Subject: Small four-wheeled rover for our robotics courses

We run evening robotics courses and need a small four-wheeled rover that students drive by radio from a computer and later program themselves. We expect to need 20 a year.

It runs indoors on dry vinyl and carpet, through mazes with lanes 350 mm wide, and must be able to turn round in a dead end. Cables up to 8 mm thick lie across some courses. On the level it should reach at least 0.35 m/s. It has to measure distance ahead and to both sides, tell on which side the light is brighter, keep track of its heading and light the way ahead. When it stands waiting, it should notice a person moving in front of it.

Each rover lives in a locker box, 260 x 170 x 120 mm inside, and may weigh 1 kg at most. Please use the model-car tyres that we already stock: 100 mm across, 38 mm wide, with foam inserts, for a 75 mm bead seat.

We use 7.4 V lithium packs. Reckon on an average draw of 6 W and a run of 1.5 hours. Our chargers give 8.4 V at 1 A through a 5.5 x 2.1 mm plug, and the pack should charge without being taken out. One switch must stop everything.

Students need to take the cover off with a screwdriver and watch the rover run open.

A small model-making workshop will build them. It has no money for moulds or dies, and one person does the assembly with hand tools. We hope to stay near 400 euros per rover for parts and outside work.

---

**What the maze asks of each wheel**

1. **Loads.** At the 1 kg limit each wheel carries 9.81 / 4 = 2.45 N. I leave out suspension, which the budget can do without. With one wheel on a cable, a diagonal pair can then carry nearly everything, about 5 N per wheel. I take rubber on carpet at a friction of 1.0, so the same force can act sideways at the floor.

2. **Skid steering.** Steered front wheels lose on width. A 100 x 38 tyre swung 25 degrees needs 50 sin 25 + 19 cos 25 = 38 mm each side of its middle. In a 170 mm box that leaves 17 mm for the body, and the rover still couldn't turn in a dead end. Fixed wheels driven against each other turn it on the spot. With a wheelbase of 127 and a track of 114, the tyres' corners sweep a circle of 2 x √(113.5² + 76²) = 273 mm.

3. **A short wheelbase.** Turning asks 2.45 x 0.05 x 63.5/85.3 = 0.091 N m of each wheel. The longest wheelbase that the box allows, 160, would raise that to 0.100.

**Four small drives inside the wheels**

4. **One motor per wheel.** Two motors with belts would each have to give 0.18 N m, and would add pulleys. Four N20 gearmotors at 380:1 give 0.10 N m at 0.35 A and 0.25 N m at the drivers' 0.8 A limit. If two wheels carry everything, each needs 0.18 N m, which is within the peak. A 190:1 gearbox would be faster but gives only half the torque, 0.05 N m at 0.35 A. At 84 rpm the rover runs 84/60 x π x 0.1 = 0.44 m/s.

5. **The motor reaches into the rim.** The wheel's middle is 8 mm outside the motor's face. A motor wholly inboard of the tyre would put it at least 19 mm out, beyond the tip of the 10 mm shaft.

6. **A second bearing.** A 5 N side force at the tread makes 250 N mm. The gearbox's own plates, 4.5 mm apart, would take about 55 N each from that alone. So the motor mount has a greased nose in which the hub runs, about 11.2 mm from the gearbox's bush. That cuts the force to 22 N, and the 5 N from below raises the nose's share to 26 N at worst. The wheel's middle lies between the two bearings. The hub is 10.9 in an 11 mm bore.

7. **Hub and rim.** A nylon rim straight on the shaft's flat would take 250 / 0.75 = 330 N on 1.1 x 8 mm at peak torque. That is 38 MPa on average and twice that at the edge, too much for PA12. An aluminium 6061 hub grips the flat with an M3 set screw and drives the rim through a 12 mm hexagon. The PA12 rim has five spokes and a 75 mm bead seat, and an M4 screw over a brass washer holds it.

**A stack that students can open**

8. **Flat plates.** A printed tub would need a box 210 mm long in powder and would hide the electronics. Four plates of 2 mm white sheet, the upper deck of polycarbonate and the others of acrylic, are cut without tooling and leave the sides open. This choice follows from the price and the volume.

9. **Heights.** The bottom plate's underside is at 12 mm and its screw heads are at 9.6, above the 8 mm cable. The battery lies there, low down. The lower deck's top is at 41. The 12 mm high motors hang from the upper deck, whose underside is at 59, and clear the lower deck by 3 mm. The lid's top is at 97.

10. **Wings for the motors.** The upper deck is 60 wide but reaches to 50 mm from the middle inside each rim. At the mount's screw holes, 5 N up and 5 N sideways give 5 x (59 + 20.5) / 33.5 mm³ = 12 MPa. Polycarbonate yields at about 60. Acrylic would bear this load too, but a fall from a table or stair could crack its wings and leave edges that cut a hand. Polycarbonate bends where acrylic splinters.

11. **Posts that do two jobs.** Four steel posts screw into brass standoffs and clamp the upper deck. The lid lies on their heads under four M4 screws. Taking these out frees only the lid.

**Eyes, lamps and current**

12. **Sensors on the lid.** Sawn PVC angles carry an ultrasonic rangefinder at the front and one on each side. An infrared motion sensor looks forward beside the front one, on a bent aluminium bracket. Two photoresistors sit under the lower deck's front corners. Five LEDs stand between the decks. A gyro on the main board gives the turning rate, which the program sums to a heading. A 2.4 GHz radio beside it links the rover to the computer, and the controller's USB socket takes the students' programs. The controller, motor drivers, regulator and fuses aren't in the model yet.

13. **Supply.** 6 W for 1.5 h is 9 Wh, 81% of a 7.4 V, 1.5 Ah pack. Four motors at their limit take 3.2 A and the electronics 0.25 A, so the fuse is 5 A. A changeover switch at the tail either runs the rover or joins the pack to the charging socket. A USB cable would still power the electronics with the switch off "run", though not the motors, so the 5 V line from the USB socket to the controller is cut.

14. **Wires.** Motor pairs are tied under the upper deck and rise through a middle slot. Lamp and light-sensor leads rise at the front, battery and switch leads at the rear. No wire crosses a turning joint. The lid's leads lie in folds, so that it lifts 100 mm while they are unplugged. The two power plugs are of different families and cannot be swapped.

**Making twenty a year**

- Upper deck: milled from polycarbonate, since a laser chars it.
- Other plates, battery pad and stops: laser-cut, from acrylic and foam.
- Small brackets, three kinds: laser-cut 1 mm aluminium 5052 with one bend each.
- Sensor angles: sawn from 25 x 25 x 2 PVC angle, then drilled and milled.
- Posts, standoffs, spacers, washers and hubs: turned from bar, all but the sensor spacers and washers from hexagon.
- Rims and motor mounts: printed in nylon powder with the axle upright, so that the bores come out round. The mount's bearing and its pilot for the gearbox's bush are reamed in line.
- Circuit boards: FR4.
- Bought: tyres with foams, gearmotors and their capacitors, battery and strap, sensor modules, LEDs, photoresistors, radio, gyro, switch, sockets, plugs, cable clips and ties, and fasteners.

**Assembly and service**

1. Fit the standoffs, light sensors and lamps to the lower deck.
2. On the main board, cut the 5 V line from the USB socket to the controller. Fit the motors in their mounts, then the mounts, switch, charging socket and main board to the upper deck. Plug in the motors and the tail.
3. Lay the upper deck on the standoffs, clamp it with the posts and plug in the lamps and light sensors.
4. Strap the battery to the bottom plate, screw the plate on and plug it in.
5. Build up the lid, plug it in and fit its four screws.
6. Push each hub onto its shaft and tighten the set screw through the hole in the nose. Glue the tyres to the rims and fit the wheels.

A wheel comes off with one screw. To change the battery, take off the lid, pull the battery's plug and undo the bottom plate's four screws.

**Check against the brief**

- Box 260 x 170 x 120: met, 227 x 152 x 100.
- Mass 1 kg: not settled; the estimate of 840 g leaves 160 g for the wires and the main board's chips, which it omits; to be weighed.
- Turning in a 350 mm lane: met for room, 273 mm. Torque isn't shown: 0.091 of the rated 0.10 N m leaves under a tenth, on a guessed friction and without the nose's drag. Short turns can draw on the 0.25 N m peak; how long the motors and their fuses bear that must be worked out, then tested on carpet.
- 8 mm cables: to be tested; there is 1.6 mm to spare, less whatever the foam tyres squash and the upper deck's wings give.
- 0.35 m/s: met, 0.44 at the motors' free speed and still 0.44 x (1 - 0.10/0.54) = 0.36 at their rated torque.
- Stocked tyres, charger plug, charging in place: met, with a 75 mm bead seat, a 5.5 x 2.1 socket and the switch's charging position. The socket's centre pin is plus; the buyer has yet to confirm that this suits the chargers.
- One stop switch: met; off "run", neither the pack nor a USB cable powers the motors or the electronics. Programs load only with the switch at "run", so the wheels must then be propped clear of the table.
- 6 W and 1.5 h: enough on paper; to be tested.
- Distance, light, heading, motion and lamps: all fitted; ranges and the gyro's drift to be tested. Telling the brighter side is doubtful: both photoresistors look straight ahead, 51 mm apart, and must be turned outward or get a shade between them.
- Cover: met; four screws, and the rover runs without it, though then without its distance and motion sensors.
- Radio and programming: the radio is fitted, and its range is to be tested; the controller, motor drivers, regulator and fuses must still be placed on the main board.
- No moulds or dies: met.
- Assembly by one person: met; screws, plugs, glue and solder need only hand tools.
- 400 euros: not costed; parts and outside work must be priced before release. Flat plates, stock angle, small motors and printing without moulds serve it.

Weak spots: a fall from a table or stair can crack the three acrylic plates, and the broken edges can cut a student's hand. This hazard stays open until they too are changed to polycarbonate. The polycarbonate upper deck bends instead, but its wings give a little more under load than acrylic ones would. The open body has no seals. Without wheel encoders, distance travelled is only estimated. Skid turns wear the tyres.

design.py (build123d, millimetres) builds the pieces and their assembly, and ends with product, the parts list, where each made piece names the folder of its shop programs. Its other words: bodies: what moves as one, the first standing still; joins: how the copies of a body hold; joints: a tree, each at 0 in the pose drawn; flexible: thin and springy; rolls: how it runs on the floor; cables: drawn only; order: each copy with the way it comes from, and how far; show: about six seconds of the product at work; along: threaded on before the wire is fixed; yearly: how many are made in a year; spec: the ratings, loads, sizes and flows of such a product; drives: what moves each axis. Part 1 of 2:

FILE: design.py
"""Discovery Rover: four driven wheels on a stack of plastic decks. The nose points to -y, the left side to +x."""
from math import cos, radians, sin, tan

from build123d import *


# ---------------------------------------------------------------- axes
TYRE_D, TYRE_W = 100, 38
AXLE_Z = TYRE_D / 2
AXLE_Y = 63.5  # half the wheelbase
WHEEL_X = 57  # half the track
# name: side, axle, angle of a spoke, angle of the tread, whether the tread runs the other way round
WHEELS = {
    "front left": (1, -AXLE_Y, 31, 10, False),
    "front right": (-1, -AXLE_Y, 30, 2, False),
    "rear left": (1, AXLE_Y, 33, 6, True),
    "rear right": (-1, AXLE_Y, 30, 0, True),
}

# ---------------------------------------------------------------- fasteners
CLEAR = {1.6: 1.8, 2: 2.4, 3: 3.4, 4: 4.5}  # clearance holes
PAN_HEAD = {1.6: (3.2, 1.3), 2: (4, 1.6), 3: (5.6, 2.4), 4: (8, 3.1)}  # ISO 7045: diameter, height
TRUSS_HEAD = (9.4, 2.2)  # JIS B 1111 M4: diameter, height
TAP_DRILL, TAP_RUNOUT = {3: 2.5, 4: 3.3}, 1.5
BOARD_HOLE = {2: 2.2, 3: 3.2}  # screw holes in circuit boards
NUT = {2: (4, 1.6), 3: (5.5, 2.4), 4: (7, 3.2), 6: (10, 3.2), 8: (10, 2)}  # ISO 4032, M6 ISO 4035, M8 a panel nut: across flats, height
LOCK_NUT = (5.2, 4)  # ISO 10511 M3: collar, height

# ---------------------------------------------------------------- decks
SHEET = 2
BODY_W = 60
CORNER_R = 1.5
BOTTOM_Z = 12  # underside of each plate
BELLY_GAP, DECK_GAP = 25, 18
LOWER_Z = BOTTOM_Z + SHEET + BELLY_GAP
UPPER_Z = LOWER_Z + SHEET + DECK_GAP
TOP_Z = 95
BOTTOM_L, BOTTOM_W = 184, 52  # rear half
DECK_L = 210  # rear half
TOP_FRONT, TOP_TAPER, TOP_REAR, TOP_REAR_W = -81.5, 35, 98, 56
WING_X, WING_W, WING_R = 50, 57, 14  # the upper deck reaches into each rim
POSTS = [(s * x, y) for x, y in ((23.5, -72.5), (21.5, 91)) for s in (1, -1)]
# Each post is a male-female standoff. Its stud goes into a deck standoff and its hexagon foot clamps the upper deck;
# the lid lies on the four heads, each under a short screw of its own.
POST_SHANK, POST_SCREW_L = 4.5, 8
POST_STUD, POST_RELIEF = 8, (3, 1.5)  # M4; diameter and width of the thread's relief
POST_HEAD, POST_TAPER = (6, 10), 2  # diameter, length
POST_THREAD, POST_CHAMFER = 7.2, 0.5  # M4, in the head
BELLY_POSTS = [(s * 21, y) for y in (-55, 55) for s in (1, -1)]
FRONT_SLOT = (0, -55.5, 28, 7)  # cable ways: x, y, width, length
MID_SLOT = (0, -4, 27, 7)
REAR_SLOT = (-5, 83, 19, 10)
SWITCH_X, SWITCH_Y = -6, 98  # clear of a plug in the controller's USB socket
SWITCH_BUSH, SWITCH_LUGS = 6, (-4.7, 0, 4.7)  # its lugs: run, common, charge
TIE_X, TIE_Y = 15, 33  # a cable tie holds each motor's leads under the upper deck
TIE_W, TIE_T, TIE_BRIDGE, TIE_SLOT = 2.5, 1, 3.8, (2, 3.5)
SIGNAL_WIRE, MOTOR_WIRE, POWER_WIRE = 1, 1.2, 1.6  # 28, 24 and 20 AWG
DECK_STANDOFF = (4, DECK_GAP, DECK_GAP)  # thread, length, depth of thread
BELLY_STANDOFF = (3, BELLY_GAP, 8)

# ---------------------------------------------------------------- battery
BATTERY = (35, 90, 13)
PAD_T = 2
STRAP_W, STRAP_T, STRAP_SLOT = 20, 1, 2.5
STRAP_X = (BATTERY[0] + STRAP_T) / 2
BATTERY_Z = BOTTOM_Z + SHEET + PAD_T
BATTERY_LEAD_Z = BATTERY_Z + 10.5  # its two leads pass over the rear stop
STOP_T, STOP_BAR, STOP_TONGUE = 10, (50, 6.5), (33, 15)  # a stop at each end of the pack: thickness; width and length of its parts
JACK_X, JACK_Y, JACK_DROP = 10, 103, 9.5  # the charging socket looks aft from under the upper deck
JACK_D, JACK_L, JACK_FLANGE, JACK_BODY = 8, 8, (10, 2), (6.5, 13)  # panel socket for a 5.5 x 2.1 DC plug
JACK_LUGS, JACK_LUG_L = (-2, 2), 3
JACK_BRACKET, JACK_SCREW_X, JACK_SCREW_BACK = (15, 17, 11), 4, 7.5  # width, leg, foot; its two screws

# ---------------------------------------------------------------- sensors and lamps
PCB = 1.6
LAMP_DRILL, WIRE_DRILL = 0.9, 0.8
ANGLE_LEG, ANGLE_WALL = 25, 2  # stock PVC angle
EYE_X, EYE_DROP = 11.5, 13  # the two front sensors: from the middle, below the top plate
SONAR_D, SONAR_NOSE_D, SONAR_L, SONAR_HOLE = 16.4, 15.5, 13.5, 17
SONAR_SCREWS = [(-9.5, 7), (9.5, -7)]
SONAR_KEY_W, SONAR_KEY_R = 3, 10.5
PIR_D, PIR_L, PIR_DOME, PIR_HOLE = 17, 15.5, 3, 17.5
PIR_BEZEL = (1, 0.6)  # the ring round its lens: width, height
PIR_SETBACK = 14.5  # front of its board, behind the face, so that it lifts past the post
PIR_EAR = 11
PIR_SCREW_X, PIR_SCREW_BACK = 6, 21
SIDE_Y, SIDE_L = 9, 58  # the side angles
RANGER_AHEAD, SIDE_DROP = 7, 10.5  # their rangefinders: ahead of the angle's middle, below the top plate
SIDE_TOP_SCREW, SIDE_TOP_INSET = 15.5, 8
SIDE_SCREWS = [(-19, -7.5), (19, -7.5)]
SIDE_SLOT = (14, 5)  # for the header
CAN_D, CAN_L, CAN_PITCH = 16, 12, 23
HEADER_UP, HEADER_L, HEADER_PITCH, HEADER_PIN = 4, 6, 2.54, 0.64  # pins on the back of each sensor
SENSOR_SPACER = (4.5, 2.2, 2.5)  # outside, bore, length
BRACKET_T, BRACKET_R = 1, 1
PIR_BRACKET = (27, 15, 11)  # width, leg, foot
PIR_WINDOW = (15, 5)  # the gap between its two legs: width, and where it starts
CLIP, CLIP_DROP = (11, 8, 1), 4.5  # a clip holds each lead of the lid: width, length, wall; the lead's place below its foot
NOSE_CLIP, SIDE_CLIP = (8, -38), (18.5, -15)
LAMP_BRACKET = (6, 13, 9.5)
LAMP_FOOT_HOLE = 6
LAMP_PITCH, LAMP_COUNT, LAMP_LEADS = 12.5, 5, 2.54
LAMP_XS = [(k - (LAMP_COUNT - 1) / 2) * LAMP_PITCH for k in range(LAMP_COUNT)]
LAMP_BOARD = (59, 15)
LAMP_BOARD_Y = -88  # its back
LAMP_SCREW_X = 1.5 * LAMP_PITCH
LAMP_WIRES = [(-7.25, -4), (-5.25, -4)]
LIGHT_X, LIGHT_Y = 25.5, -99.5  # screw of each light board
LIGHT_BOARD = (11, -6.5, 11.5)  # width, front and rear edge from its screw
LIGHT_LEADS = [(-1.75, -5), (1.75, -5)]
LIGHT_WIRES = [(x, 9.5) for x in (-2, 0, 2)]
LIGHT_Z = LOWER_Z - NUT[3][1] - PCB

# ---------------------------------------------------------------- main board
MAIN_BOARD = (50, -50, 77)  # width, front and rear edge
MAIN_SCREWS = [(s * 21, y) for y in (-42, 17, 72) for s in (1, -1)]
MAIN_HOLE = 3.5
BOARD_SPACER = (3, 5, 5)  # thread, length, depth of thread
MAIN_Z = UPPER_Z + SHEET + BOARD_SPACER[1]
PH_PITCH, PH_MATED, PH_DRILL, PH_PIN, PH_FLOOR, PH_HEIGHT = 2, 8, 0.75, 0.5, 1.5, 6  # JST PH
VH_PITCH, VH_MATED, VH_DRILL, VH_PIN, VH_FLOOR = 3.96, 16.5, 1.7, 1.14, 3.2  # JST VH
XT_PITCH, XT_MATED, XT_DRILL, XT_PIN, XT_FLOOR, XT_HEIGHT = 5, 15.5, 1.8, 2, 5, 10.7  # AMASS XT30
XT_BODY, XT_WALL = (10.2, 5.2), 0.6
SOCKET_OFFSET = -0.55  # of a housing from its pins
CONTACT_GRIP = 0.04  # a contact is this much narrower than its pin
# what each socket serves: ways, middle of its pins, angle
SIGNAL_SOCKETS = {
    "front right": (2, -10.5, 5, 0),
    "rear right": (2, -3.5, 5, 0),
    "rear left": (2, 3.5, 5, 0),
    "front left": (2, 10.5, 5, 0),
    "lamps": (2, 0, -45.5, 0),
    "right light": (3, -9, -45.5, 0),
    "left light": (3, 9, -45.5, 0),
    "motion": (3, -NOSE_CLIP[0], -37, 0),
    "front range": (3, NOSE_CLIP[0], -37, 0),
    "right range": (4, -SIDE_CLIP[0], 25, 180),
    "left range": (4, SIDE_CLIP[0], 25, 180),
}
# the battery's plug and the plug of the switch and charging socket are of two families, so neither enters the other's socket
POWER_SOCKETS = {"battery": (2, -9, 72, 180), "tail": (3, -14, 55.5, 90)}
POWER_PLUGS = {"battery": (XT_PITCH, XT_MATED, XT_DRILL), "tail": (VH_PITCH, VH_MATED, VH_DRILL)}
MODULES = {"radio": (4, 0, -23, 90), "gyro": (4, 6, -23, 90)}
MODULE_RISE, MODULE_DRILL = 2.5, 1

# ---------------------------------------------------------------- wheel drive
MOTOR_X = 49  # face of the gearbox
MOTOR_W, MOTOR_H, GEARBOX_L, MOTOR_L = 10, 12, 9, 24  # N20 gearmotor
MOTOR_SCREW, BUSH_D, BUSH_L = 4.5, 4, 0.7
MOTOR_TAB_Y, MOTOR_TAB_L, MOTOR_TAB_W, MOTOR_TAB_T = 4, 1.5, 1.5, 0.4
CAPACITOR_X, CAPACITOR_BODY = 4.2, (2.2, 4.4, 3.2)
SHAFT_D, SHAFT_L, SHAFT_FLAT, SHAFT_PLAY, SHAFT_INSIDE = 3, 10, 2.5, 0.03, 5.3
MOUNT_L, MOUNT_WALL, MOUNT_END, MOUNT_PLAY, TRAP_PLAY = 18, 2, 1.5, 0.2, 0.3
MOUNT_SCREW_X, MOUNT_SCREW_Y = 36.5, 10.5
MOUNT_EAR = (30, 5.5, 11)  # across both ears, thickness, width
# The mount's nose is a greased plain bearing round the hub, just outside the wheel's middle: it takes the side loads of turns and knocks.
NOSE_D, NOSE_L, NOSE_BORE, NOSE_LAND, NOSE_RELIEF = 17, 13, 11, 4, 13
NOSE_KEY_HOLE, NOSE_KEY_ANGLE, NOSE_DRIVER = 4.5, 30, 3.8  # ways for the set screw and for the motor's two screws
HUB_X, HUB_L, HUB_D = 52.5, 17, NOSE_BORE - 0.1
HUB_SEAT, HUB_PILOT = MOTOR_X + SHAFT_L - HUB_X, 2.5  # the shaft's tip seats on the step at the end of its bore
HEX_AF, HEX_L, HEX_PLAY = 12, 7, 0.4  # 12 mm model-car wheel hexagon
HUB_CHAMFER, HUB_THREAD, HUB_DRILLED = 0.5, 7.2, 8.5
SET_SCREW_AT, SET_SCREW_L, WHEEL_SCREW_L = 3, 4, 10

# ---------------------------------------------------------------- wheel
LIP_R, LIP_T, MOUTH_R = 39, 2, 37.4
SEAT_R, BARREL_R = 37.5, 36
BEAD_W, RIB_W, RIB_H = 2.5, 1.4, 1.2
BOSS_D = 21
SOCKET_DEPTH, WEB_T = 6, 2.8
WEB_Z = HUB_X + HUB_L - WHEEL_X
SPOKES = 5
# sections of a spoke: radius, sweep to the side, width, crest, back
# each spoke flares into its neighbours at the boss, and into the barrel
SPOKE_ROWS = [(7, 1.8, 16, 15.2, 8), (12, 1.8, 10.4, 16.2, 9), (17, 1.7, 7.8, 17, 10), (22, 1.5, 6.8, 17.6, 10.8),
              (27, 1.1, 6.6, 18, 11.5), (32, 0.6, 7.4, 18.3, 11.6), (36.8, 0, 12, 18.4, 10)]
WASHER_D, WASHER_T, WASHER_BORE, WASHER_CHAMFER = 19, 1.2, 4.2, 0.4
LAND_U, CROWN_DROP, SHOULDER_R = 4, 1.2, 3
TYRE_WALL = 2.8
TREAD_PITCHES, TREAD_DEPTH = 20, 1.3
RING_GROOVES = [(-2.6, 1.6), (0, 0.8), (2.6, 1.6)]  # place across the tread, width
# outlines of the two grooves of half a pitch, as points along and across the tread: a long hook and a fork
TREAD = [
    [(-4.5, 5), (-3.5, 4.8), (7.5, 9), (9, 19.8), (7.2, 19.8), (6, 10.2), (-4.5, 6.3)],
    [(-0.2, 8.6), (1.4, 9.2), (3, 19.8), (1.2, 19.8), (0.7, 15.9), (-6.4, 15.9), (-6.8, 14.5), (0.5, 14.5)],
]
FOAM_D, FOAM_W = 92.5, 25


# ================================================================ shared features
def hexagon(across_flats, rotation=0):
    with BuildSketch(mode=Mode.PRIVATE) as section:
        RegularPolygon(across_flats / 2, 6, major_radius=False, rotation=rotation)
    return section.sketch


def pin_row(ways, x, y, angle, pitch):
    """Places of a connector's pins, from pin 1 on."""
    along = [(k - (ways - 1) / 2) * pitch for k in range(ways)]
    return [(x + a * cos(radians(angle)), y + a * sin(radians(angle))) for a in along]


def cut_outs(outline, drilled, windows=()):
    """A flat outline less its holes (places, diameter) and its round-cornered windows."""
    with BuildSketch() as flat:
        add(outline)
        for places, d in drilled:
            with Locations(*places):
                Circle(d / 2, mode=Mode.SUBTRACT)
        for x, y, width, length in windows:
            with Locations((x, y)):
                RectangleRounded(width, length, min(2, width / 3), mode=Mode.SUBTRACT)
    return flat.sketch


# ================================================================ decks
def make_top_plate():
    with BuildSketch() as outline:
        edge = [(BODY_W / 2, TOP_FRONT), (BODY_W / 2, TOP_TAPER), (TOP_REAR_W / 2, TOP_REAR)]
        Polygon(*edge, *[(-x, y) for x, y in reversed(edge)], align=None)
        ends = outline.vertices().group_by(Axis.Y)
        fillet(ends[0] + ends[-1], CORNER_R)
    with BuildPart() as plate:
        extrude(cut_outs(outline.sketch, [(POSTS, CLEAR[4]), (PIR_TOP_SCREWS + SIDE_TOP_SCREWS, CLEAR[2])]), SHEET)
    return plate.part


def make_upper_deck():
    with BuildSketch() as outline:
        RectangleRounded(BODY_W, DECK_L, CORNER_R)
        with Locations((0, -AXLE_Y), (0, AXLE_Y)):
            RectangleRounded(2 * WING_X, WING_W, WING_R)
        roots = [v for v in outline.vertices() if abs(abs(v.X) - BODY_W / 2) < 0.01 and abs(v.Y) < AXLE_Y + WING_W / 2 + 0.01]
        fillet(roots, CORNER_R)
    drilled = [(POSTS, CLEAR[4]), (MOUNT_SCREWS + MAIN_SCREWS, CLEAR[3]), (JACK_SCREWS, CLEAR[2]), ([(SWITCH_X, SWITCH_Y)], SWITCH_BUSH + 0.4)]
    tie_slots = [(x + s * (TIE_BRIDGE + TIE_SLOT[0]) / 2, y, *TIE_SLOT) for x, y in TIES for s in (1, -1)]
    with BuildPart() as deck:
        extrude(cut_outs(outline.sketch, drilled, [FRONT_SLOT, MID_SLOT, REAR_SLOT, *tie_slots]), SHEET)
    return deck.part


def make_lower_deck():
    with BuildSketch() as outline:
        RectangleRounded(BODY_W, DECK_L, CORNER_R)
    drilled = [(POSTS, CLEAR[4]), (BELLY_POSTS + LIGHT_SCREWS, CLEAR[3]), (LAMP_FEET, CLEAR[2])]
    with BuildPart() as deck:
        extrude(cut_outs(outline.sketch, drilled, [FRONT_SLOT, REAR_SLOT]), SHEET)
    return deck.part


def make_bottom_plate():
    with BuildSketch() as outline:
        RectangleRounded(BOTTOM_W, BOTTOM_L, CORNER_R)
    strap_slots = [(s * STRAP_X, 0, STRAP_SLOT, STRAP_W + 2) for s in (1, -1)]
    with BuildPart() as plate:
        extrude(cut_outs(outline.sketch, [(BELLY_POSTS, CLEAR[3])], strap_slots), SHEET)
    return plate.part


def standoff(thread, length, depth):
    """Brass hexagon, tapped from both ends."""
    flats = NUT[thread][0]
    with BuildPart() as post:
        extrude(hexagon(flats), length)
        with BuildSketch(Plane.XZ):
            Polygon((0, 0), (flats / 2, 0), (flats / 2 + 1, 1), (flats / 2 + 1, length - 1), (flats / 2, length), (0, length), align=None)
        revolve(axis=Axis.Z, mode=Mode.INTERSECT)
        for end in (Plane.XY.offset(length), Plane.YX):
            with Locations(end):
                CounterSinkHole(thread / 2, thread / 2 + 0.15, depth, counter_sink_angle=90)
                if 2 * depth < length:
                    Hole(TAP_DRILL[thread] / 2, depth + TAP_RUNOUT)
    return post.part


def make_deck_standoff():
    return standoff(*DECK_STANDOFF)


def make_belly_standoff():
    return standoff(*BELLY_STANDOFF)


def make_board_spacer():
    return standoff(*BOARD_SPACER)


def lid_post(length):
    """Steel hexagon, turned; its foot bears on z = 0."""
    (flats, foot), (head_d, head_l), (relief_d, relief_w) = NUT[4], POST_HEAD, POST_RELIEF
    with BuildPart() as post:
        with BuildSketch(Plane.XY.offset(-POST_STUD)):
            add(hexagon(flats))
        extrude(amount=POST_STUD + length)
        with BuildSketch(Plane.XZ):
            Polygon((0, -POST_STUD), (2 - POST_CHAMFER, -POST_STUD), (2, POST_CHAMFER - POST_STUD), (2, -relief_w), (relief_d / 2, -relief_w), (relief_d / 2, 0),
                    (flats / 2, 0), (flats / 2 + 1, 1), (flats / 2 + 1, foot), (POST_SHANK / 2, foot), (POST_SHANK / 2, length - head_l - POST_TAPER),
                    (head_d / 2, length - head_l), (head_d / 2, length), (0, length), align=None)
        revolve(axis=Axis.Z, mode=Mode.INTERSECT)
        with Locations((0, 0, length)):
            CounterSinkHole(2, 2.15, POST_THREAD, counter_sink_angle=90)  # M4
            Hole(TAP_DRILL[4] / 2, POST_THREAD + TAP_RUNOUT)
    return post.part


REAR_POST_L = TOP_Z - UPPER_Z - SHEET
FRONT_POST_L = REAR_POST_L - ANGLE_WALL  # it ends under the front angle


def make_front_post():
    return lid_post(FRONT_POST_L)


def make_rear_post():
    return lid_post(REAR_POST_L)


def spacer(outside, bore, length):
    with BuildPart() as ring:
        with BuildSketch():
            Circle(outside / 2)
            Circle(bore / 2, mode=Mode.SUBTRACT)
        extrude(amount=length)
    return ring.part


def make_sensor_spacer():
    return spacer(*SENSOR_SPACER)


def make_battery_pad():
    with BuildPart() as pad:
        with BuildSketch():
            RectangleRounded(BATTERY[0] - 2, BATTERY[1], 3)
        extrude(amount=PAD_T)
    return pad.part


def make_battery_stop():
    """Firm foam. The pack bears on y = 0; the bar is backed by two belly standoffs, and the tongue lies between them."""
    with BuildPart() as stop:
        with BuildSketch() as outline:
            Rectangle(*STOP_BAR, align=(Align.CENTER, Align.MIN))
            Rectangle(*STOP_TONGUE, align=(Align.CENTER, Align.MIN))
            fillet(outline.vertices(), 1)
        extrude(amount=STOP_T)
    return stop.part


# ================================================================ sensor angles and brackets
def angle_stock(length):
    """Along x. The leg along +y carries the sensor; the leg along +z lies under the top plate."""
    with BuildPart() as bar:
        with BuildSketch(Plane.YZ):
            Rectangle(ANGLE_LEG, ANGLE_WALL, align=Align.MIN)
            Rectangle(ANGLE_WALL, ANGLE_LEG, align=Align.MIN)
        extrude(amount=length / 2, both=True)
    return bar.part


FRONT_FACE_SCREWS = [(EYE_X + x, EYE_DROP - z) for x, z in SONAR_SCREWS]
FRONT_FLANGE_POSTS = [(x, y - TOP_FRONT) for x, y in POSTS[:2]]
FRONT_FLANGE_SCREWS = [(-EYE_X + s * PIR_SCREW_X, PIR_SCREW_BACK) for s in (1, -1)]
SIDE_FACE_SCREWS = [(x - RANGER_AHEAD, SIDE_DROP - z) for x, z in SIDE_SCREWS]
SIDE_FLANGE_SCREWS = [(s * SIDE_TOP_SCREW, SIDE_TOP_INSET) for s in (1, -1)]


def make_front_angle():
    with BuildPart() as angle:
        add(angle_stock(BODY_W))
        with BuildSketch():
            with Locations((-EYE_X, EYE_DROP)):
                Circle(PIR_HOLE / 2)
            with Locations((EYE_X, EYE_DROP)):
                Circle(SONAR_HOLE / 2)
            # notch for the key on the rangefinder's barrel
            with Locations((EYE_X, EYE_DROP - SONAR_KEY_R / 2)):
                SlotOverall(SONAR_KEY_R, SONAR_KEY_W, rotation=90)
            with Locations(*FRONT_FACE_SCREWS):
                Circle(CLEAR[2] / 2)
        extrude(amount=ANGLE_WALL, mode=Mode.SUBTRACT)
        with BuildSketch(Plane.XZ):
            with Locations(*FRONT_FLANGE_POSTS):
                Circle(CLEAR[4] / 2)
            with Locations(*FRONT_FLANGE_SCREWS):
                Circle(CLEAR[2] / 2)
        extrude(amount=-ANGLE_WALL, mode=Mode.SUBTRACT)
    return angle.part


def make_left_angle():
    with BuildPart() as angle:
        add(angle_stock(SIDE_L))
        with BuildSketch():
            with Locations((-RANGER_AHEAD, SIDE_DROP - HEADER_UP)):
                SlotOverall(*SIDE_SLOT)
            with Locations(*SIDE_FACE_SCREWS):
                Circle(CLEAR[2] / 2)
        extrude(amount=ANGLE_WALL, mode=Mode.SUBTRACT)
        with BuildSketch(Plane.XZ):
            with Locations(*SIDE_FLANGE_SCREWS):
                Circle(CLEAR[2] / 2)
        extrude(amount=-ANGLE_WALL, mode=Mode.SUBTRACT)
    return angle.part


def make_right_angle():
    # the right rangefinder and its angle mirror the left ones
    with BuildPart() as angle:
        add(mirror(make_left_angle(), Plane.YZ, mode=Mode.PRIVATE))
    return angle.part


def bent_bracket(width, leg, foot, leg_holes, foot_holes, window=None, leg_hole=CLEAR[2]):
    """The foot lies on z = 0 and runs to +y; the leg stands up from y = 0."""
    with BuildPart() as bracket:
        with BuildSketch(Plane.YZ) as section:
            Rectangle(foot, BRACKET_T, align=Align.MIN)
            Rectangle(BRACKET_T, leg, align=Align.MIN)
            fillet(section.vertices().sort_by_distance((BRACKET_T, BRACKET_T, 0))[0], BRACKET_R)
            fillet(section.vertices().sort_by_distance((0, 0, 0))[0], BRACKET_R + BRACKET_T)
        extrude(amount=width / 2, both=True)
        with BuildSketch(Plane.XZ):
            with Locations(*leg_holes):
                Circle(leg_hole / 2)
            if window:
                with Locations((0, window[1])):
                    RectangleRounded(window[0], leg, 1, align=(Align.CENTER, Align.MIN))
        extrude(amount=-BRACKET_T, mode=Mode.SUBTRACT)
        with BuildSketch():
            with Locations(*foot_holes):
                Circle(CLEAR[2] / 2)
        extrude(amount=BRACKET_T, mode=Mode.SUBTRACT)
    return bracket.part


PIR_LEG_HOLES = [(s * PIR_EAR, EYE_DROP - ANGLE_WALL) for s in (1, -1)]
PIR_FOOT_HOLES = [(s * PIR_SCREW_X, PIR_SCREW_BACK - PIR_SETBACK - PCB) for s in (1, -1)]
LAMP_LEG_HOLES = [(0, AXLE_Z - LOWER_Z - SHEET)]
LAMP_FOOT_HOLES = [(0, LAMP_FOOT_HOLE)]
JACK_LEG_HOLES, JACK_HOLE = [(0, JACK_DROP)], JACK_D + 0.3
JACK_FOOT_HOLES = [(s * JACK_SCREW_X, JACK_SCREW_BACK) for s in (1, -1)]


def make_motion_bracket():
    return bent_bracket(*PIR_BRACKET, PIR_LEG_HOLES, PIR_FOOT_HOLES, PIR_WINDOW)


def make_lamp_bracket():
    return bent_bracket(*LAMP_BRACKET, LAMP_LEG_HOLES, LAMP_FOOT_HOLES)


def make_charge_bracket():
    return bent_bracket(*JACK_BRACKET, JACK_LEG_HOLES, JACK_FOOT_HOLES, leg_hole=JACK_HOLE)


# ================================================================ circuit boards
def make_main_board():
    width, front, rear = MAIN_BOARD
    with BuildSketch() as outline:
        with Locations((0, (front + rear) / 2)):
            RectangleRounded(width, rear - front, 2)
    drilled = [(MAIN_SCREWS, MAIN_HOLE)]
    for table, pitch, d in ((SIGNAL_SOCKETS, PH_PITCH, PH_DRILL), (MODULES, HEADER_PITCH, MODULE_DRILL)):
        drilled += [(pin_row(*row, pitch), d) for row in table.values()]
    drilled += [(pin_row(*POWER_SOCKETS[name], pitch), d) for name, (pitch, _, d) in POWER_PLUGS.items()]
    with BuildPart() as board:
        extrude(cut_outs(outline.sketch, drilled, [MID_SLOT]), PCB)
    return board.part


def make_lamp_board():
    with BuildSketch() as outline:
        RectangleRounded(*LAMP_BOARD, 1)
    leads = [p for x in LAMP_XS for p in pin_row(2, x, 0, 0, LAMP_LEADS)]
    with BuildPart() as board:
        extrude(cut_outs(outline.sketch, [([(-LAMP_SCREW_X, 0), (LAMP_SCREW_X, 0)], BOARD_HOLE[2]), (leads, LAMP_DRILL), (LAMP_WIRES, WIRE_DRILL)]), PCB)
    return board.part


def make_light_board():
    width, front, rear = LIGHT_BOARD
    with BuildSketch() as outline:
        with Locations((0, (front + rear) / 2)):
            RectangleRounded(width, rear - front, 1)
    with BuildPart() as board:
        extrude(cut_outs(outline.sketch, [([(0, 0)], BOARD_HOLE[3]), (LIGHT_LEADS + LIGHT_WIRES, WIRE_DRILL)]), PCB)
    return board.part


# ================================================================ wheel drive: z along the axle, outward; y up
def make_motor_mount():
    """Sleeve for an N20 gearmotor, whose face bears on z = 0, with a nose in which the hub runs."""
    top, ears = UPPER_Z - AXLE_Z, MOUNT_SCREW_X - MOTOR_X
    pocket_w, pocket_h = MOTOR_W + 2 * MOUNT_PLAY, MOTOR_H + 2 * MOUNT_PLAY
    with BuildPart() as mount:
        with BuildSketch(Plane.XY.offset(-MOUNT_L)) as section:
            with Locations((0, top)):
                Rectangle(pocket_w + 2 * MOUNT_WALL, top + pocket_h / 2 + MOUNT_WALL, align=(Align.CENTER, Align.MAX))
            fillet(section.vertices().group_by(Axis.Y)[0], MOUNT_WALL)
        extrude(amount=MOUNT_L + MOUNT_END)
        with BuildSketch(Plane.XZ.offset(-top)):
            with Locations((0, ears)):
                RectangleRounded(MOUNT_EAR[0], MOUNT_EAR[2], 3)
        extrude(amount=MOUNT_EAR[1])
        with BuildSketch():
            Circle(NOSE_D / 2)
        extrude(amount=NOSE_L)
        with BuildSketch():
            Rectangle(pocket_w, pocket_h)
        extrude(amount=-MOUNT_L, mode=Mode.SUBTRACT)
        chamfer(mount.faces().sort_by(Axis.Z)[0].inner_wires()[0].edges(), 0.5)
        with BuildSketch(Plane.XY.offset(MOUNT_END)):
            Circle(NOSE_RELIEF / 2)
        extrude(amount=NOSE_L - NOSE_LAND - MOUNT_END, mode=Mode.SUBTRACT)
        # the bearing and the pilot for the gearbox's bush are both reamed H7, in line
        with Locations((0, 0, NOSE_L)):
            CounterSinkHole(NOSE_BORE / 2, NOSE_BORE / 2 + 0.4, NOSE_LAND, counter_sink_angle=90)
            with Locations((0, MOTOR_SCREW), (0, -MOTOR_SCREW)):
                Hole(NOSE_DRIVER / 2, NOSE_LAND)
        with BuildSketch(Plane.YZ.rotated((0, 0, NOSE_KEY_ANGLE))):
            with Locations((0, HUB_X + SET_SCREW_AT - MOTOR_X)):
                Circle(NOSE_KEY_HOLE / 2)
        extrude(amount=NOSE_D, mode=Mode.SUBTRACT)
        with BuildSketch():
            Circle(BUSH_D / 2)
            with Locations((0, MOTOR_SCREW), (0, -MOTOR_SCREW)):
                Circle(CLEAR[1.6] / 2)
        extrude(amount=MOUNT_END, mode=Mode.SUBTRACT)
        with BuildSketch(Plane.XZ.offset(-top)):
            with Locations((MOUNT_SCREW_Y, ears), (-MOUNT_SCREW_Y, ears)):
                Circle(CLEAR[3] / 2)
        extrude(amount=MOUNT_EAR[1], mode=Mode.SUBTRACT)
        # traps for two M3 lock nuts
        with BuildSketch(Plane.XZ.offset(MOUNT_EAR[1] - top)):
            with Locations((MOUNT_SCREW_Y, ears), (-MOUNT_SCREW_Y, ears)):
                add(hexagon(NUT[3][0] + TRAP_PLAY, 30))
        extrude(amount=-NUT[3][1], mode=Mode.SUBTRACT)
    return mount.part


def make_hub():
    corner = HEX_AF / 2 + 1
    with BuildPart() as hub:
        extrude(hexagon(HEX_AF), HUB_L)
        with BuildSketch(Plane.XZ):
            Polygon((0, 0), (HUB_D / 2 - HUB_CHAMFER, 0), (HUB_D / 2, HUB_CHAMFER), (HUB_D / 2, HUB_L - HEX_L), (corner, HUB_L - HEX_L),
                    (corner, HUB_L - 1 - HUB_CHAMFER), (HEX_AF / 2 - HUB_CHAMFER, HUB_L), (0, HUB_L), align=None)
        revolve(axis=Axis.Z, mode=Mode.INTERSECT)
        with Locations(Plane.YX):
            CounterSinkHole(SHAFT_D / 2, SHAFT_D / 2 + 0.3, HUB_SEAT, counter_sink_angle=90)
            Hole(HUB_PILOT / 2, HUB_L)
        with Locations((0, 0, HUB_L)):
            CounterSinkHole(2, 2.15, HUB_THREAD, counter_sink_angle=90)  # M4
            Hole(TAP_DRILL[4] / 2, HUB_DRILLED)
        with BuildSketch(Plane.YZ):
            with Locations((0, SET_SCREW_AT)):
                Circle(1.5)  # M3
        extrude(amount=HUB_D, mode=Mode.SUBTRACT)
    return hub.part


def spoke_section(radius, sweep, width, crest, back):
    """Flat behind, with a rounded crest."""
    shoulder = crest - width / 4
    with BuildSketch(Plane.YZ.offset(radius), mode=Mode.PRIVATE) as section:
        with BuildLine():
            Polyline((sweep - width / 2, shoulder), (sweep - width / 2, back), (sweep + width / 2, back), (sweep + width / 2, shoulder))
            ThreePointArc((sweep + width / 2, shoulder), (sweep, crest), (sweep - width / 2, shoulder))
        make_face()
    return section.sketch


def make_rim():
    edge, bead = TYRE_W / 2, TYRE_W / 2 - LIP_T
    rib = bead - BEAD_W - 0.2
    half = [(BARREL_R, bead), (MOUTH_R, edge), (LIP_R, edge), (LIP_R, bead), (SEAT_R, bead),
            (SEAT_R, rib), (SEAT_R + RIB_H, rib), (SEAT_R + RIB_H, rib - RIB_W), (SEAT_R, rib - RIB_W)]
    with BuildPart() as spoke:
        loft([spoke_section(*row) for row in SPOKE_ROWS])
    with BuildPart() as rim:
        with BuildSketch(Plane.XZ) as barrel:
            Polygon(*[(r, -u) for r, u in half], *reversed(half), align=None)
            lips = barrel.vertices().group_by(Axis.Y)
            fillet(lips[0] + lips[-1], 0.5)
        revolve(axis=Axis.Z)
        with BuildSketch(Plane.XY.offset(WEB_Z - SOCKET_DEPTH)):
            Circle(BOSS_D / 2)
        extrude(amount=SOCKET_DEPTH + WEB_T)
        with PolarLocations(0, SPOKES):
            add(spoke.part)
        # seat of the washer
        with BuildSketch(Plane.XY.offset(WEB_Z + WEB_T)):
            Circle(WASHER_D / 2 + 0.4)
        extrude(amount=edge, mode=Mode.SUBTRACT)
        with BuildSketch(Plane.XY.offset(WEB_Z)):
            add(hexagon(HEX_AF + HEX_PLAY))
        extrude(amount=-SOCKET_DEPTH, mode=Mode.SUBTRACT)
        mouth = rim.faces().filter_by(Plane.XY).filter_by_position(Axis.Z, WEB_Z - SOCKET_DEPTH - 0.1, WEB_Z - SOCKET_DEPTH + 0.1)[0]
        chamfer(mouth.inner_wires()[0].edges(), 0.5)
        Hole(CLEAR[4] / 2)
    return rim.part


def make_wheel_washer():
    with BuildPart() as washer:
        with BuildSketch():
            Circle(WASHER_D / 2)
            Circle(WASHER_BORE / 2, mode=Mode.SUBTRACT)
        extrude(amount=WASHER_T)
        chamfer(washer.faces().sort_by(Axis.Z)[-1].outer_wire().edges(), WASHER_CHAMFER)
    return washer.part


def tyre_body():
    """The tyre's outside with its ring grooves, still solid."""
    top, edge, bead = TYRE_D / 2, TYRE_W / 2, TYRE_W / 2 - LIP_T
    half = [(top, LAND_U), (top - CROWN_DROP, edge), (LIP_R + 1.5, edge), (LIP_R + 0.2, edge - 0.5), (LIP_R + 0.2, bead), (0, bead)]
    with BuildPart() as body:
        with BuildSketch(Plane.XZ) as section:
            Polygon(*[(r, -u) for r, u in reversed(half)], *half, align=None)
            fillet([v for v in section.vertices() if abs(v.X - top + CROWN_DROP) < 0.01], SHOULDER_R)
            for across, width in RING_GROOVES:
                with Locations((top, across)):
                    Rectangle(2 * TREAD_DEPTH * min(width, 1), width, mode=Mode.SUBTRACT)
        revolve(axis=Axis.Z)
    return body.part


def tread_pitch():
    """The grooves of one pitch, down to their floor."""
    top, edge = TYRE_D / 2 - TREAD_DEPTH, TYRE_W / 2
    floor = [(top + 0.3, 0), (top - CROWN_DROP + 0.2, edge - 2.5), (top - CROWN_DROP - 3.5, edge + 1), (0, edge + 1)]
    with BuildPart() as grooves:
        with BuildSketch(Plane.YZ.offset(LIP_R + 2)):
            for s in (1, -1):
                for groove in TREAD:
                    Polygon(*[(along, s * across) for along, across in groove][::s], align=None)
        extrude(amount=TYRE_D / 2 - LIP_R)
        with BuildSketch(Plane.XZ):
            Polygon(*[(r, -u) for r, u in floor[:0:-1]], *floor, align=None)
        revolve(axis=Axis.Z, mode=Mode.SUBTRACT)
    return grooves.part


def tyre_room():
    """The hollow of the tyre and the bore of its beads."""
    top, side, bead = TYRE_D / 2 - TYRE_WALL, TYRE_W / 2 - BEAD_W, TYRE_W / 2 - LIP_T
    half = [(top, LAND_U), (top - CROWN_DROP, side), (LIP_R + 2.5, side), (LIP_R + 0.8, bead - BEAD_W), (SEAT_R, bead - BEAD_W), (SEAT_R, bead), (0, bead)]
    with BuildPart() as room:
        with BuildSketch(Plane.XZ) as section:
            Polygon(*[(r, -u) for r, u in reversed(half)], *half, align=None)
            fillet([v for v in section.vertices() if abs(v.X - top + CROWN_DROP) < 0.01], 2)
        revolve(axis=Axis.Z)
    return room.part


def make_tyre():
    # tread grooves of one depth, with square walls
    grooves = tread_pitch()
    with BuildPart() as tyre:
        add(tyre_body())
        add(tyre_room(), mode=Mode.SUBTRACT)
        with PolarLocations(0, TREAD_PITCHES):
            add(grooves, mode=Mode.SUBTRACT)
    return tyre.part


def make_foam_insert():
    return spacer(FOAM_D, 2 * SEAT_R, FOAM_W)


# ================================================================ bought parts
def screw(d, length, head, rim, crown):
    """Cross-recessed head on z = 0, shank to -z."""
    across, height = head
    with BuildPart() as part:
        with BuildSketch(Plane.XZ):
            with BuildLine():
                Polyline((crown / 2, height), (0, height), (0, -length), (0.38 * d, -length), (d / 2, 0.12 * d - length), (d / 2, 0), (across / 2, 0), (across / 2, rim))
                TangentArc((crown / 2, height), (across / 2, rim), tangent=(1, -0.2))
            make_face()
        revolve(axis=Axis.Z)
        with BuildSketch(Plane.XY.offset(height)):
            Rectangle(0.9 * d, 0.2 * d)
            Rectangle(0.2 * d, 0.9 * d)
        extrude(amount=-0.55 * height, mode=Mode.SUBTRACT)
    return part.part


def make_pan_screw(d, length):
    return screw(d, length, PAN_HEAD[d], 0.45 * PAN_HEAD[d][1], 0.5 * PAN_HEAD[d][0])


def make_truss_screw(length):
    return screw(4, length, TRUSS_HEAD, 0.6, 2)


def make_set_screw():
    with BuildPart() as part:
        Cylinder(1.5, SET_SCREW_L, align=(Align.CENTER, Align.CENTER, Align.MAX))
        chamfer(part.edges().sort_by(Axis.Z)[0], 0.36)
        extrude(hexagon(1.5), -1.6, mode=Mode.SUBTRACT)
    return part.part


def make_nut(d):
    flats, height = NUT[d]
    with BuildPart() as nut:
        extrude(hexagon(flats), height)
        with BuildSketch(Plane.XZ):
            Polygon((d / 2, 0), (flats / 2, 0), (0.6 * flats, 0.07 * flats), (0.6 * flats, height - 0.07 * flats), (flats / 2, height), (d / 2, height), align=None)
        revolve(axis=Axis.Z, mode=Mode.INTERSECT)
    return nut.part


def make_lock_nut():
    collar, height = LOCK_NUT
    with BuildPart() as nut:
        add(make_nut(3))
        with BuildSketch(Plane.XY.offset(NUT[3][1])):
            Circle(collar / 2)
            Circle(1.5, mode=Mode.SUBTRACT)
        extrude(amount=height - NUT[3][1])
        chamfer(nut.faces().sort_by(Axis.Z)[-1].outer_wire().edges(), 0.4)
    return nut.part


def make_gearmotor():
    """N20: three gearbox plates on two posts, the gear stacks between them, can, brush cap and two tabs."""
    with BuildPart() as motor:
        for z, thick in ((0, 1.5), (-4.6, 0.7), (0.8 - GEARBOX_L, 0.8)):
            with BuildSketch(Plane.XY.offset(z)):
                RectangleRounded(MOTOR_W, MOTOR_H, 0.6)
            extrude(amount=-thick)
        with BuildSketch():
            with Locations((3.3, 4.3), (-3.3, -4.3)):
                Circle(1.2)
        extrude(amount=-GEARBOX_L)
        with BuildSketch(Plane.XY.offset(-2.7)):
            with Locations((-2.2, 2.8), (2.2, -2.8)):
                Circle(2.3)
        extrude(amount=-5)
        with BuildSketch(Plane.XY.offset(-GEARBOX_L)):
            Circle(MOTOR_H / 2)
            Rectangle(MOTOR_W, 2 * MOTOR_H, mode=Mode.INTERSECT)
        extrude(amount=GEARBOX_L - MOTOR_L)
        with BuildSketch(Plane.XY.offset(-MOTOR_L)):
            Circle(2.5)
        extrude(amount=-1)
        with BuildSketch(Plane.XY.offset(-MOTOR_L)):
            with Locations((0, MOTOR_TAB_Y), (0, -MOTOR_TAB_Y)):
                Rectangle(MOTOR_TAB_W, MOTOR_TAB_T)
        extrude(amount=-MOTOR_TAB_L)
        with BuildSketch():
            Circle(BUSH_D / 2)
        extrude(amount=BUSH_L)
        with BuildSketch(Plane.XY.offset(BUSH_L)):
            Circle(SHAFT_D / 2 + 0.01)
        extrude(amount=-BUSH_L - SHAFT_INSIDE, mode=Mode.SUBTRACT)
        with BuildSketch():
            with Locations((0, MOTOR_SCREW), (0, -MOTOR_SCREW)):
                Circle(0.8)
        extrude(amount=-1.5, mode=Mode.SUBTRACT)
    return motor.part


def make_motor_shaft():
    with BuildPart() as shaft:
        with BuildSketch(Plane.XY.offset(-SHAFT_INSIDE)):
            Circle((SHAFT_D - SHAFT_PLAY) / 2)
        extrude(amount=SHAFT_L + SHAFT_INSIDE)
        chamfer(shaft.edges().sort_by(Axis.Z)[-1], 0.2)
        # output gear, without its teeth
        with BuildSketch(Plane.XY.offset(-1.55)):
            Circle(3.2)
        extrude(amount=-1)
        with Locations((SHAFT_FLAT - SHAFT_D / 2, 0, 2)):
            Box(SHAFT_D, SHAFT_D, SHAFT_L, align=(Align.MIN, Align.CENTER, Align.MIN), mode=Mode.SUBTRACT)
    return shaft.part


def make_motor_capacitor():
    """Ceramic capacitor beside the brush cap, with its leads bent onto the motor's tabs."""
    with BuildPart() as capacitor:
        with Locations((CAPACITOR_X, 0, -0.2)):
            Box(*CAPACITOR_BODY, align=(Align.CENTER, Align.CENTER, Align.MAX))
        fillet(capacitor.edges(), 0.8)
        with BuildSketch(Plane.XY.offset(-MOTOR_TAB_L)):
            with Locations((CAPACITOR_X, 0)):
                Rectangle(MOTOR_TAB_T, 2 * MOTOR_TAB_Y + MOTOR_TAB_T)
            with Locations((MOTOR_TAB_W / 2, MOTOR_TAB_Y), (MOTOR_TAB_W / 2, -MOTOR_TAB_Y)):
                Rectangle(CAPACITOR_X - MOTOR_TAB_W / 2, MOTOR_TAB_T, align=(Align.MIN, Align.CENTER))
        extrude(amount=MOTOR_TAB_T)
    return capacitor.part


def sensor_board(width, height, screws, ways, chip):
    """Front on z = 0, with a chip and a pin header on its back."""
    with BuildPart() as board:
        with BuildSketch():
            RectangleRounded(width, height, 0.8)
            with Locations(*screws):
                Circle(BOARD_HOLE[2] / 2, mode=Mode.SUBTRACT)
        extrude(amount=-PCB)
        with BuildSketch(Plane.XY.offset(-PCB)):
            with Locations((0, -3)):
                Rectangle(chip, 5)
            with Locations((0, HEADER_UP)):
                Rectangle(ways * HEADER_PITCH, 2.5)
        extrude(amount=-1.8)
        with BuildSketch(Plane.XY.offset(-PCB)):
            with Locations(*pin_row(ways, 0, HEADER_UP, 0, HEADER_PITCH)):
                Rectangle(HEADER_PIN, HEADER_PIN)
        extrude(amount=-HEADER_L)
    return board.part


def make_front_rangefinder():
    with BuildPart() as unit:
        add(sensor_board(23, 19, SONAR_SCREWS, 3, 8))
        with BuildSketch(Plane.XZ):
            Polygon((0, 0), (SONAR_D / 2, 0), (SONAR_D / 2, 5), (SONAR_NOSE_D / 2, 6), (SONAR_NOSE_D / 2, SONAR_L - 0.5), (SONAR_NOSE_D / 2 - 0.5, SONAR_L),
                    (6.2, SONAR_L), (6.2, SONAR_L - 1.2), (0, SONAR_L - 1.2), align=None)
        revolve(axis=Axis.Z)
        # grille
        with BuildSketch(Plane.XY.offset(SONAR_L - 1.2)):
            Circle(4)
            Circle(3.2, mode=Mode.SUBTRACT)
            Circle(1.4)
            with PolarLocations(0, 3, 30, 180):
                Rectangle(13, 0.7)
        extrude(amount=0.8)
        with BuildSketch():
            with Locations((0, SONAR_D / 2)):
                SlotOverall(2 * (SONAR_KEY_R - 0.8) - SONAR_D + 1, SONAR_KEY_W - 0.8, rotation=90)
        extrude(amount=ANGLE_WALL + 0.5)
    return unit.part


def make_motion_sensor():
    with BuildPart() as unit:
        add(sensor_board(2 * PIR_EAR + 5, 18, [(PIR_EAR, 0), (-PIR_EAR, 0)], 3, 10))
        with BuildSketch(Plane.XZ):
            with BuildLine():
                lens, lip = PIR_D / 2 - PIR_BEZEL[0], PIR_L + PIR_BEZEL[1]
                Polyline((0, PIR_L + PIR_DOME), (0, 0), (PIR_D / 2, 0), (PIR_D / 2, lip), (lens, lip), (lens, PIR_L))
                TangentArc((0, PIR_L + PIR_DOME), (lens, PIR_L), tangent=(1, 0))
            make_face()
        revolve(axis=Axis.Z)
    return unit.part


def make_side_rangefinder():
    with BuildPart() as unit:
        add(sensor_board(43, 20, SIDE_SCREWS, 4, 30))
        # crystal
        with BuildSketch():
            with Locations((0, 7.5)):
                SlotOverall(10, 3.6)
        extrude(amount=2.5)
    return unit.part


def make_transducer():
    with BuildPart() as can:
        with BuildSketch():
            Circle(CAN_D / 2)
        extrude(amount=CAN_L)
        fillet(can.edges().sort_by(Axis.Z)[-1], 0.4)
        with Locations((0, 0, CAN_L)):
            Hole(CAN_D / 2 - 0.8, 1)
    return can.part


def make_transducer_mesh():
    with BuildPart() as mesh:
        with BuildSketch():
            Circle(CAN_D / 2 - 0.8)
        extrude(amount=0.6)
    return mesh.part


def make_lamp():
    with BuildPart() as lamp:
        with BuildSketch(Plane.XZ):
            with BuildLine():
                Polyline((0, 8.6), (0, 0), (2.9, 0), (2.9, 1), (2.5, 1), (2.5, 6.1))
                TangentArc((2.5, 6.1), (0, 8.6), tangent=(0, 1))
            make_face()
        revolve(axis=Axis.Z)
        with BuildSketch():
            with Locations(*pin_row(2, 0, 0, 0, LAMP_LEADS)):
                Rectangle(0.5, 0.5)
        extrude(amount=-4)
    return lamp.part


def make_light_cell():
    """Photoresistor on bent leads, which stand in the board at the origin; it looks to -y."""
    with BuildPart() as cell:
        with BuildSketch(Plane.XZ.offset(1.5)):
            with Locations((0, -0.4)):
                Circle(2.55)
                Rectangle(6, 4.3, mode=Mode.INTERSECT)
        extrude(amount=1.8)
        for x, _ in LIGHT_LEADS:
            with Locations((x, 0.25, 0.5)):
                Box(0.5, 2, 0.5, align=(Align.CENTER, Align.MAX, Align.MAX))
                Box(0.5, 0.5, PCB + 1.3, align=(Align.CENTER, Align.MAX, Align.MAX))
    return cell.part


def make_signal_socket(ways):
    """JST PH, top entry, with its key slot."""
    with BuildPart() as socket:
        with BuildSketch():
            with Locations((0, SOCKET_OFFSET)):
                Rectangle(ways * PH_PITCH + 1.9, 4.5)
        extrude(amount=PH_HEIGHT)
        with BuildSketch(Plane.XY.offset(PH_FLOOR)):
            add(signal_plug_section(ways))
        extrude(amount=PH_HEIGHT - PH_FLOOR, mode=Mode.SUBTRACT)
        with BuildSketch(Plane.XY.offset(-3.4)):
            with Locations(*pin_row(ways, 0, 0, 0, PH_PITCH)):
                Rectangle(PH_PIN, PH_PIN)
        extrude(amount=8.4)
    return socket.part


def signal_plug_section(ways):
    with BuildSketch(mode=Mode.PRIVATE) as section:
        with Locations((0, SOCKET_OFFSET)):
            Rectangle(ways * PH_PITCH + 0.7, 3.3)
        with Locations((0, 1.1)):
            Rectangle(ways * PH_PITCH - 2.4, 1.2)
    return section.sketch


def make_signal_plug(ways):
    with BuildPart() as plug:
        with BuildSketch(Plane.XY.offset(PH_FLOOR)):
            add(signal_plug_section(ways))
            with Locations(*pin_row(ways, 0, 0, 0, PH_PITCH)):
                Rectangle(PH_PIN - CONTACT_GRIP, PH_PIN - CONTACT_GRIP, mode=Mode.SUBTRACT)
        extrude(amount=PH_HEIGHT - PH_FLOOR)
        with BuildSketch(Plane.XY.offset(PH_HEIGHT)):
            with Locations((0, SOCKET_OFFSET)):
                Rectangle(ways * PH_PITCH + 1.8, 4.5)
        extrude(amount=PH_MATED - PH_HEIGHT)
    return plug.part


def make_power_socket():
    """JST VH, three ways, top entry, with its locking wall."""
    with BuildPart() as socket:
        with BuildSketch():
            with Locations((0, SOCKET_OFFSET)):
                Rectangle(3 * VH_PITCH, 8.5)
        extrude(amount=VH_FLOOR)
        with BuildSketch():
            with Locations((0, 2.95)):
                Rectangle(9.5, 1.5)
        extrude(amount=9.4)
        with BuildSketch(Plane.XY.offset(-3.7)):
            with Locations(*pin_row(3, 0, 0, 0, VH_PITCH)):
                Rectangle(VH_PIN, VH_PIN)
        extrude(amount=14.6)
    return socket.part


def make_power_plug():
    with BuildPart() as plug:
        with BuildSketch(Plane.XY.offset(VH_FLOOR)):
            with Locations((0, -1.3)):
                Rectangle(3 * VH_PITCH, 7)
        extrude(amount=VH_MATED - VH_FLOOR)
        with BuildSketch(Plane.XY.offset(VH_FLOOR)):
            with Locations(*pin_row(3, 0, 0, 0, VH_PITCH)):
                Rectangle(VH_PIN - CONTACT_GRIP, VH_PIN - CONTACT_GRIP)
        extrude(amount=8.5, mode=Mode.SUBTRACT)
        # latch over the locking wall
        with BuildSketch(Plane.YZ):
            Polygon((2.2, 10), (3.7, 10), (3.7, 6), (4.6, 6), (4.6, 14), (3.7, 14), (3.7, 11.5), (2.2, 11.5), align=None)
        extrude(amount=2, both=True)
    return plug.part


def battery_plug_section(wall=0):
    """XT30: the two bevelled corners at pin 1, the minus pole, key it."""
    with BuildSketch(mode=Mode.PRIVATE) as section:
        Rectangle(XT_BODY[0] - 2 * wall, XT_BODY[1] - 2 * wall)
        chamfer(section.vertices().group_by(Axis.X)[0], 1.4 - wall / 2)
    return section.sketch


def make_battery_socket():
    with BuildPart() as socket:
        extrude(battery_plug_section(), XT_HEIGHT)
        with BuildSketch(Plane.XY.offset(XT_FLOOR)):
            add(battery_plug_section(XT_WALL))
            with Locations(*pin_row(2, 0, 0, 0, XT_PITCH)):
                Circle(XT_PIN / 2, mode=Mode.SUBTRACT)
        extrude(amount=XT_HEIGHT - XT_FLOOR, mode=Mode.SUBTRACT)
        with BuildSketch():
            with Locations(*pin_row(2, 0, 0, 0, XT_PITCH)):
                Circle(XT_DRILL / 2 - 0.15)
        extrude(amount=-3)
    return socket.part


def make_battery_plug():
    with BuildPart() as plug:
        with BuildSketch(Plane.XY.offset(XT_FLOOR)):
            add(battery_plug_section(XT_WALL))
            with Locations(*pin_row(2, 0, 0, 0, XT_PITCH)):
                Circle((XT_PIN - CONTACT_GRIP) / 2, mode=Mode.SUBTRACT)
        extrude(amount=XT_HEIGHT - XT_FLOOR)
        with BuildSketch(Plane.XY.offset(XT_HEIGHT)):
            add(battery_plug_section())
        extrude(amount=XT_MATED - XT_HEIGHT)
    return plug.part


def module(length, width, chip):
    """Small board on a four-pin header at the origin, reaching to +y."""
    with BuildPart() as unit:
        with BuildSketch(Plane.XY.offset(MODULE_RISE)):
            with Locations((0, length / 2 - 1.5)):
                RectangleRounded(width, length, 1)
        extrude(amount=1.2)
        with BuildSketch(Plane.XY.offset(MODULE_RISE + 1.2)):
            with Locations((0, length / 2 - 1)):
                Rectangle(*chip)
        extrude(amount=1.5)
        with BuildSketch():
            Rectangle(4 * HEADER_PITCH, 2.5)
        extrude(amount=MODULE_RISE)
        with BuildSketch(Plane.XY.offset(-3)):
            with Locations(*pin_row(4, 0, 0, 0, HEADER_PITCH)):
                Rectangle(HEADER_PIN, HEADER_PIN)
        extrude(amount=8)
    return unit.part


def make_radio():
    return module(26, 15, (12, 15))


def make_gyro():
    return module(19, 15, (4, 4))

def make_switch():
    """Miniature toggle switch; its body bears on z = 0 from below."""
    with BuildPart() as switch:
        Box(13, 8, 10, align=(Align.CENTER, Align.CENTER, Align.MAX))
        Cylinder(SWITCH_BUSH / 2, 8, align=(Align.CENTER, Align.CENTER, Align.MIN))
        with Locations(*[(x, 0, -10) for x in SWITCH_LUGS]):
            Box(0.8, 2, 4.5, align=(Align.CENTER, Align.CENTER, Align.MAX))
        with Locations(Location((0, 0, 6), (0, 6, 0))):
            Cone(1.1, 1.5, 11, align=(Align.CENTER, Align.CENTER, Align.MIN))
        fillet(switch.faces().sort_by(Axis.Z)[-1].edges(), 1)
    return switch.part


def make_battery():
    with BuildPart() as pack:
        Box(*BATTERY, align=(Align.CENTER, Align.CENTER, Align.MIN))
        fillet(pack.edges().filter_by(Axis.Y), 2)
    return pack.part


def make_charge_socket():
    """Its flange bears on z = 0. The lugs lead to the centre pin, which is plus, and to the sleeve."""
    with BuildPart() as socket:
        Cylinder(JACK_FLANGE[0] / 2, JACK_FLANGE[1], align=(Align.CENTER, Align.CENTER, Align.MIN))
        chamfer(socket.edges().sort_by(Axis.Z)[-1], 0.4)
        Cylinder(JACK_D / 2, JACK_L, align=(Align.CENTER, Align.CENTER, Align.MAX))
        Cylinder(JACK_BODY[0] / 2, JACK_BODY[1], align=(Align.CENTER, Align.CENTER, Align.MAX))
        with BuildSketch(Plane.XY.offset(JACK_FLANGE[1])):
            Circle(2.9)
            Circle(1, mode=Mode.SUBTRACT)
        extrude(amount=-9, mode=Mode.SUBTRACT)
        with Locations(*[(0, y, -JACK_BODY[1]) for y in JACK_LUGS]):
            Box(0.4, 2, JACK_LUG_L, align=(Align.CENTER, Align.CENTER, Align.MAX))
    return socket.part


def make_cable_clip():
    """Its adhesive foot is z = 0; a flat lead slides in over its finger from +x."""
    width, length, wall = CLIP
    with BuildPart() as clip:
        Box(width, length, CLIP_DROP + SIGNAL_WIRE / 2 + wall, align=(Align.CENTER, Align.CENTER, Align.MAX))
        with BuildSketch(Plane.XZ):
            with Locations((1.5 * wall, -CLIP_DROP)):
                Rectangle(width, SIGNAL_WIRE)
            with Locations((0, (SIGNAL_WIRE / 2 - CLIP_DROP) / 2)):
                Rectangle(width - 2 * wall, CLIP_DROP - SIGNAL_WIRE / 2 - 2 * wall)
        extrude(amount=length / 2, both=True, mode=Mode.SUBTRACT)
    return clip.part


def make_cable_tie():
    """Round a bridge of the deck, whose underside is z = 0, and the two wires below it."""
    with BuildPart() as tie:
        with BuildSketch(Plane.XZ):
            with Locations((0, (SHEET - MOTOR_WIRE) / 2)):
                RectangleRounded(TIE_BRIDGE + 2 * TIE_T, SHEET + MOTOR_WIRE + 2 * TIE_T, TIE_T)
                Rectangle(TIE_BRIDGE, SHEET + MOTOR_WIRE, mode=Mode.SUBTRACT)
        extrude(amount=TIE_W / 2, both=True)
        # head
        with Locations((0, 0, -MOTOR_WIRE - TIE_T / 2)):
            Box(4, 4.5, 3.5, align=(Align.CENTER, Align.CENTER, Align.MAX))
    return tie.part


def make_battery_strap():
    """Round the battery, its pad and the bottom plate, whose underside is z = 0."""
    height = SHEET + PAD_T + BATTERY[2]
    with BuildPart() as strap:
        with BuildSketch(Plane.XZ) as loop:
            with Locations((0, height / 2)):
                Rectangle(BATTERY[0], height)
            fillet(loop.vertices().group_by(Axis.Y)[-1], 2)
            fillet(loop.vertices().group_by(Axis.Y)[0], 0.7)
            inside = loop.sketch_local
            offset(amount=STRAP_T)
            add(inside, mode=Mode.SUBTRACT)
        extrude(amount=STRAP_W / 2, both=True)
    return strap.part


# ================================================================ places
PIR_TOP_SCREWS = [(x, TOP_FRONT + back) for x, back in FRONT_FLANGE_SCREWS]
SIDE_TOP_SCREWS = [(s * (BODY_W / 2 - inset), SIDE_Y + along) for s in (1, -1) for along, inset in SIDE_FLANGE_SCREWS]
MOUNT_SCREWS = [(side * MOUNT_SCREW_X, y + s * MOUNT_SCREW_Y) for side, y, *_ in WHEELS.values() for s in (1, -1)]
TIES = [(side * TIE_X, TIE_Y if y > 0 else -TIE_Y) for side, y, *_ in WHEELS.values()]
JACK_SCREWS = [(JACK_X + x, JACK_Y - back) for x, back in JACK_FOOT_HOLES]
LIGHT_SCREWS = [(s * LIGHT_X, LIGHT_Y) for s in (1, -1)]
LAMP_FEET = [(s * LAMP_SCREW_X, LAMP_BOARD_Y + LAMP_FOOT_HOLE) for s in (1, -1)]

FLIP = Rot(180, 0, 0)
FORWARD = Rot(90, 0, 0)  # z to the nose, y up
AXLES = [Location(Plane((0, y, AXLE_Z), x_dir=(0, side, 0), z_dir=(side, 0, 0))) for side, y, *_ in WHEELS.values()]
SPUN = [axle * Rot(0, 0, row[2]) for axle, row in zip(AXLES, WHEELS.values())]
TYRES = [axle * Pos(0, 0, WHEEL_X) * Rot(0, 0, row[3]) * Rot(180 * row[4], 0, 0) for axle, row in zip(AXLES, WHEELS.values())]
SONAR_AT = Pos(EYE_X, TOP_FRONT + ANGLE_WALL, TOP_Z - EYE_DROP) * FORWARD
PIR_AT = Pos(-EYE_X, TOP_FRONT + PIR_SETBACK, TOP_Z - EYE_DROP) * FORWARD
SIDES = [Pos(s * BODY_W / 2, SIDE_Y, TOP_Z) * Rot(0, 0, s * 90) for s in (1, -1)]
RANGERS = [Pos(0, -RANGER_AHEAD, 0) * side * Pos(0, -SENSOR_SPACER[2] - PCB, -SIDE_DROP) * FORWARD for side in SIDES]
JACK_AT = Pos(JACK_X, JACK_Y, UPPER_Z - JACK_DROP) * Rot(-90, 0, 0)  # z to the tail, y down
CLIPS = [Pos(s * x, y, z) * Rot(0, 0, 90 + 90 * s) for (x, y), z in ((NOSE_CLIP, TOP_Z), (SIDE_CLIP, TOP_Z - ANGLE_WALL)) for s in (1, -1)]
LAMPS_AT = Pos(0, LAMP_BOARD_Y, AXLE_Z) * FORWARD
MAIN_TOP = MAIN_Z + PCB


def on_main(table, ways=None):
    return [Pos(x, y, MAIN_TOP) * Rot(0, 0, angle) for n, x, y, angle in table.values() if ways in (None, n)]


if __name__ == "__main__":
    tyre, rim, foam, hub, washer, mount = make_tyre(), make_rim(), make_foam_insert(), make_hub(), make_wheel_washer(), make_motor_mount()
    gearmotor, shaft, capacitor, set_screw = make_gearmotor(), make_motor_shaft(), make_motor_capacitor(), make_set_screw()
    deck_standoff, belly_standoff = make_deck_standoff(), make_belly_standoff()
    board_spacer, sensor_spacer = make_board_spacer(), make_sensor_spacer()
    ranger, can, mesh = make_side_rangefinder(), make_transducer(), make_transducer_mesh()
    lamp, lamp_bracket, light_board, light_cell = make_lamp(), make_lamp_bracket(), make_light_board(), make_light_cell()
    pan = {size: make_pan_screw(*size) for size in ((1.6, 3), (2, 6), (2, 8), (3, 8), (3, 10), (3, 12), (4, 8))}
    nut = {d: make_nut(d) for d in NUT}
    front_post, rear_post, battery_stop = make_front_post(), make_rear_post(), make_battery_stop()
    lock_nut, tie, clip = make_lock_nut(), make_cable_tie(), make_cable_clip()
    post_screw, wheel_screw = make_truss_screw(POST_SCREW_L), make_truss_screw(WHEEL_SCREW_L)
    sockets = {ways: make_signal_socket(ways) for ways in (2, 3, 4)}
    plugs = {ways: make_signal_plug(ways) for ways in (2, 3, 4)}
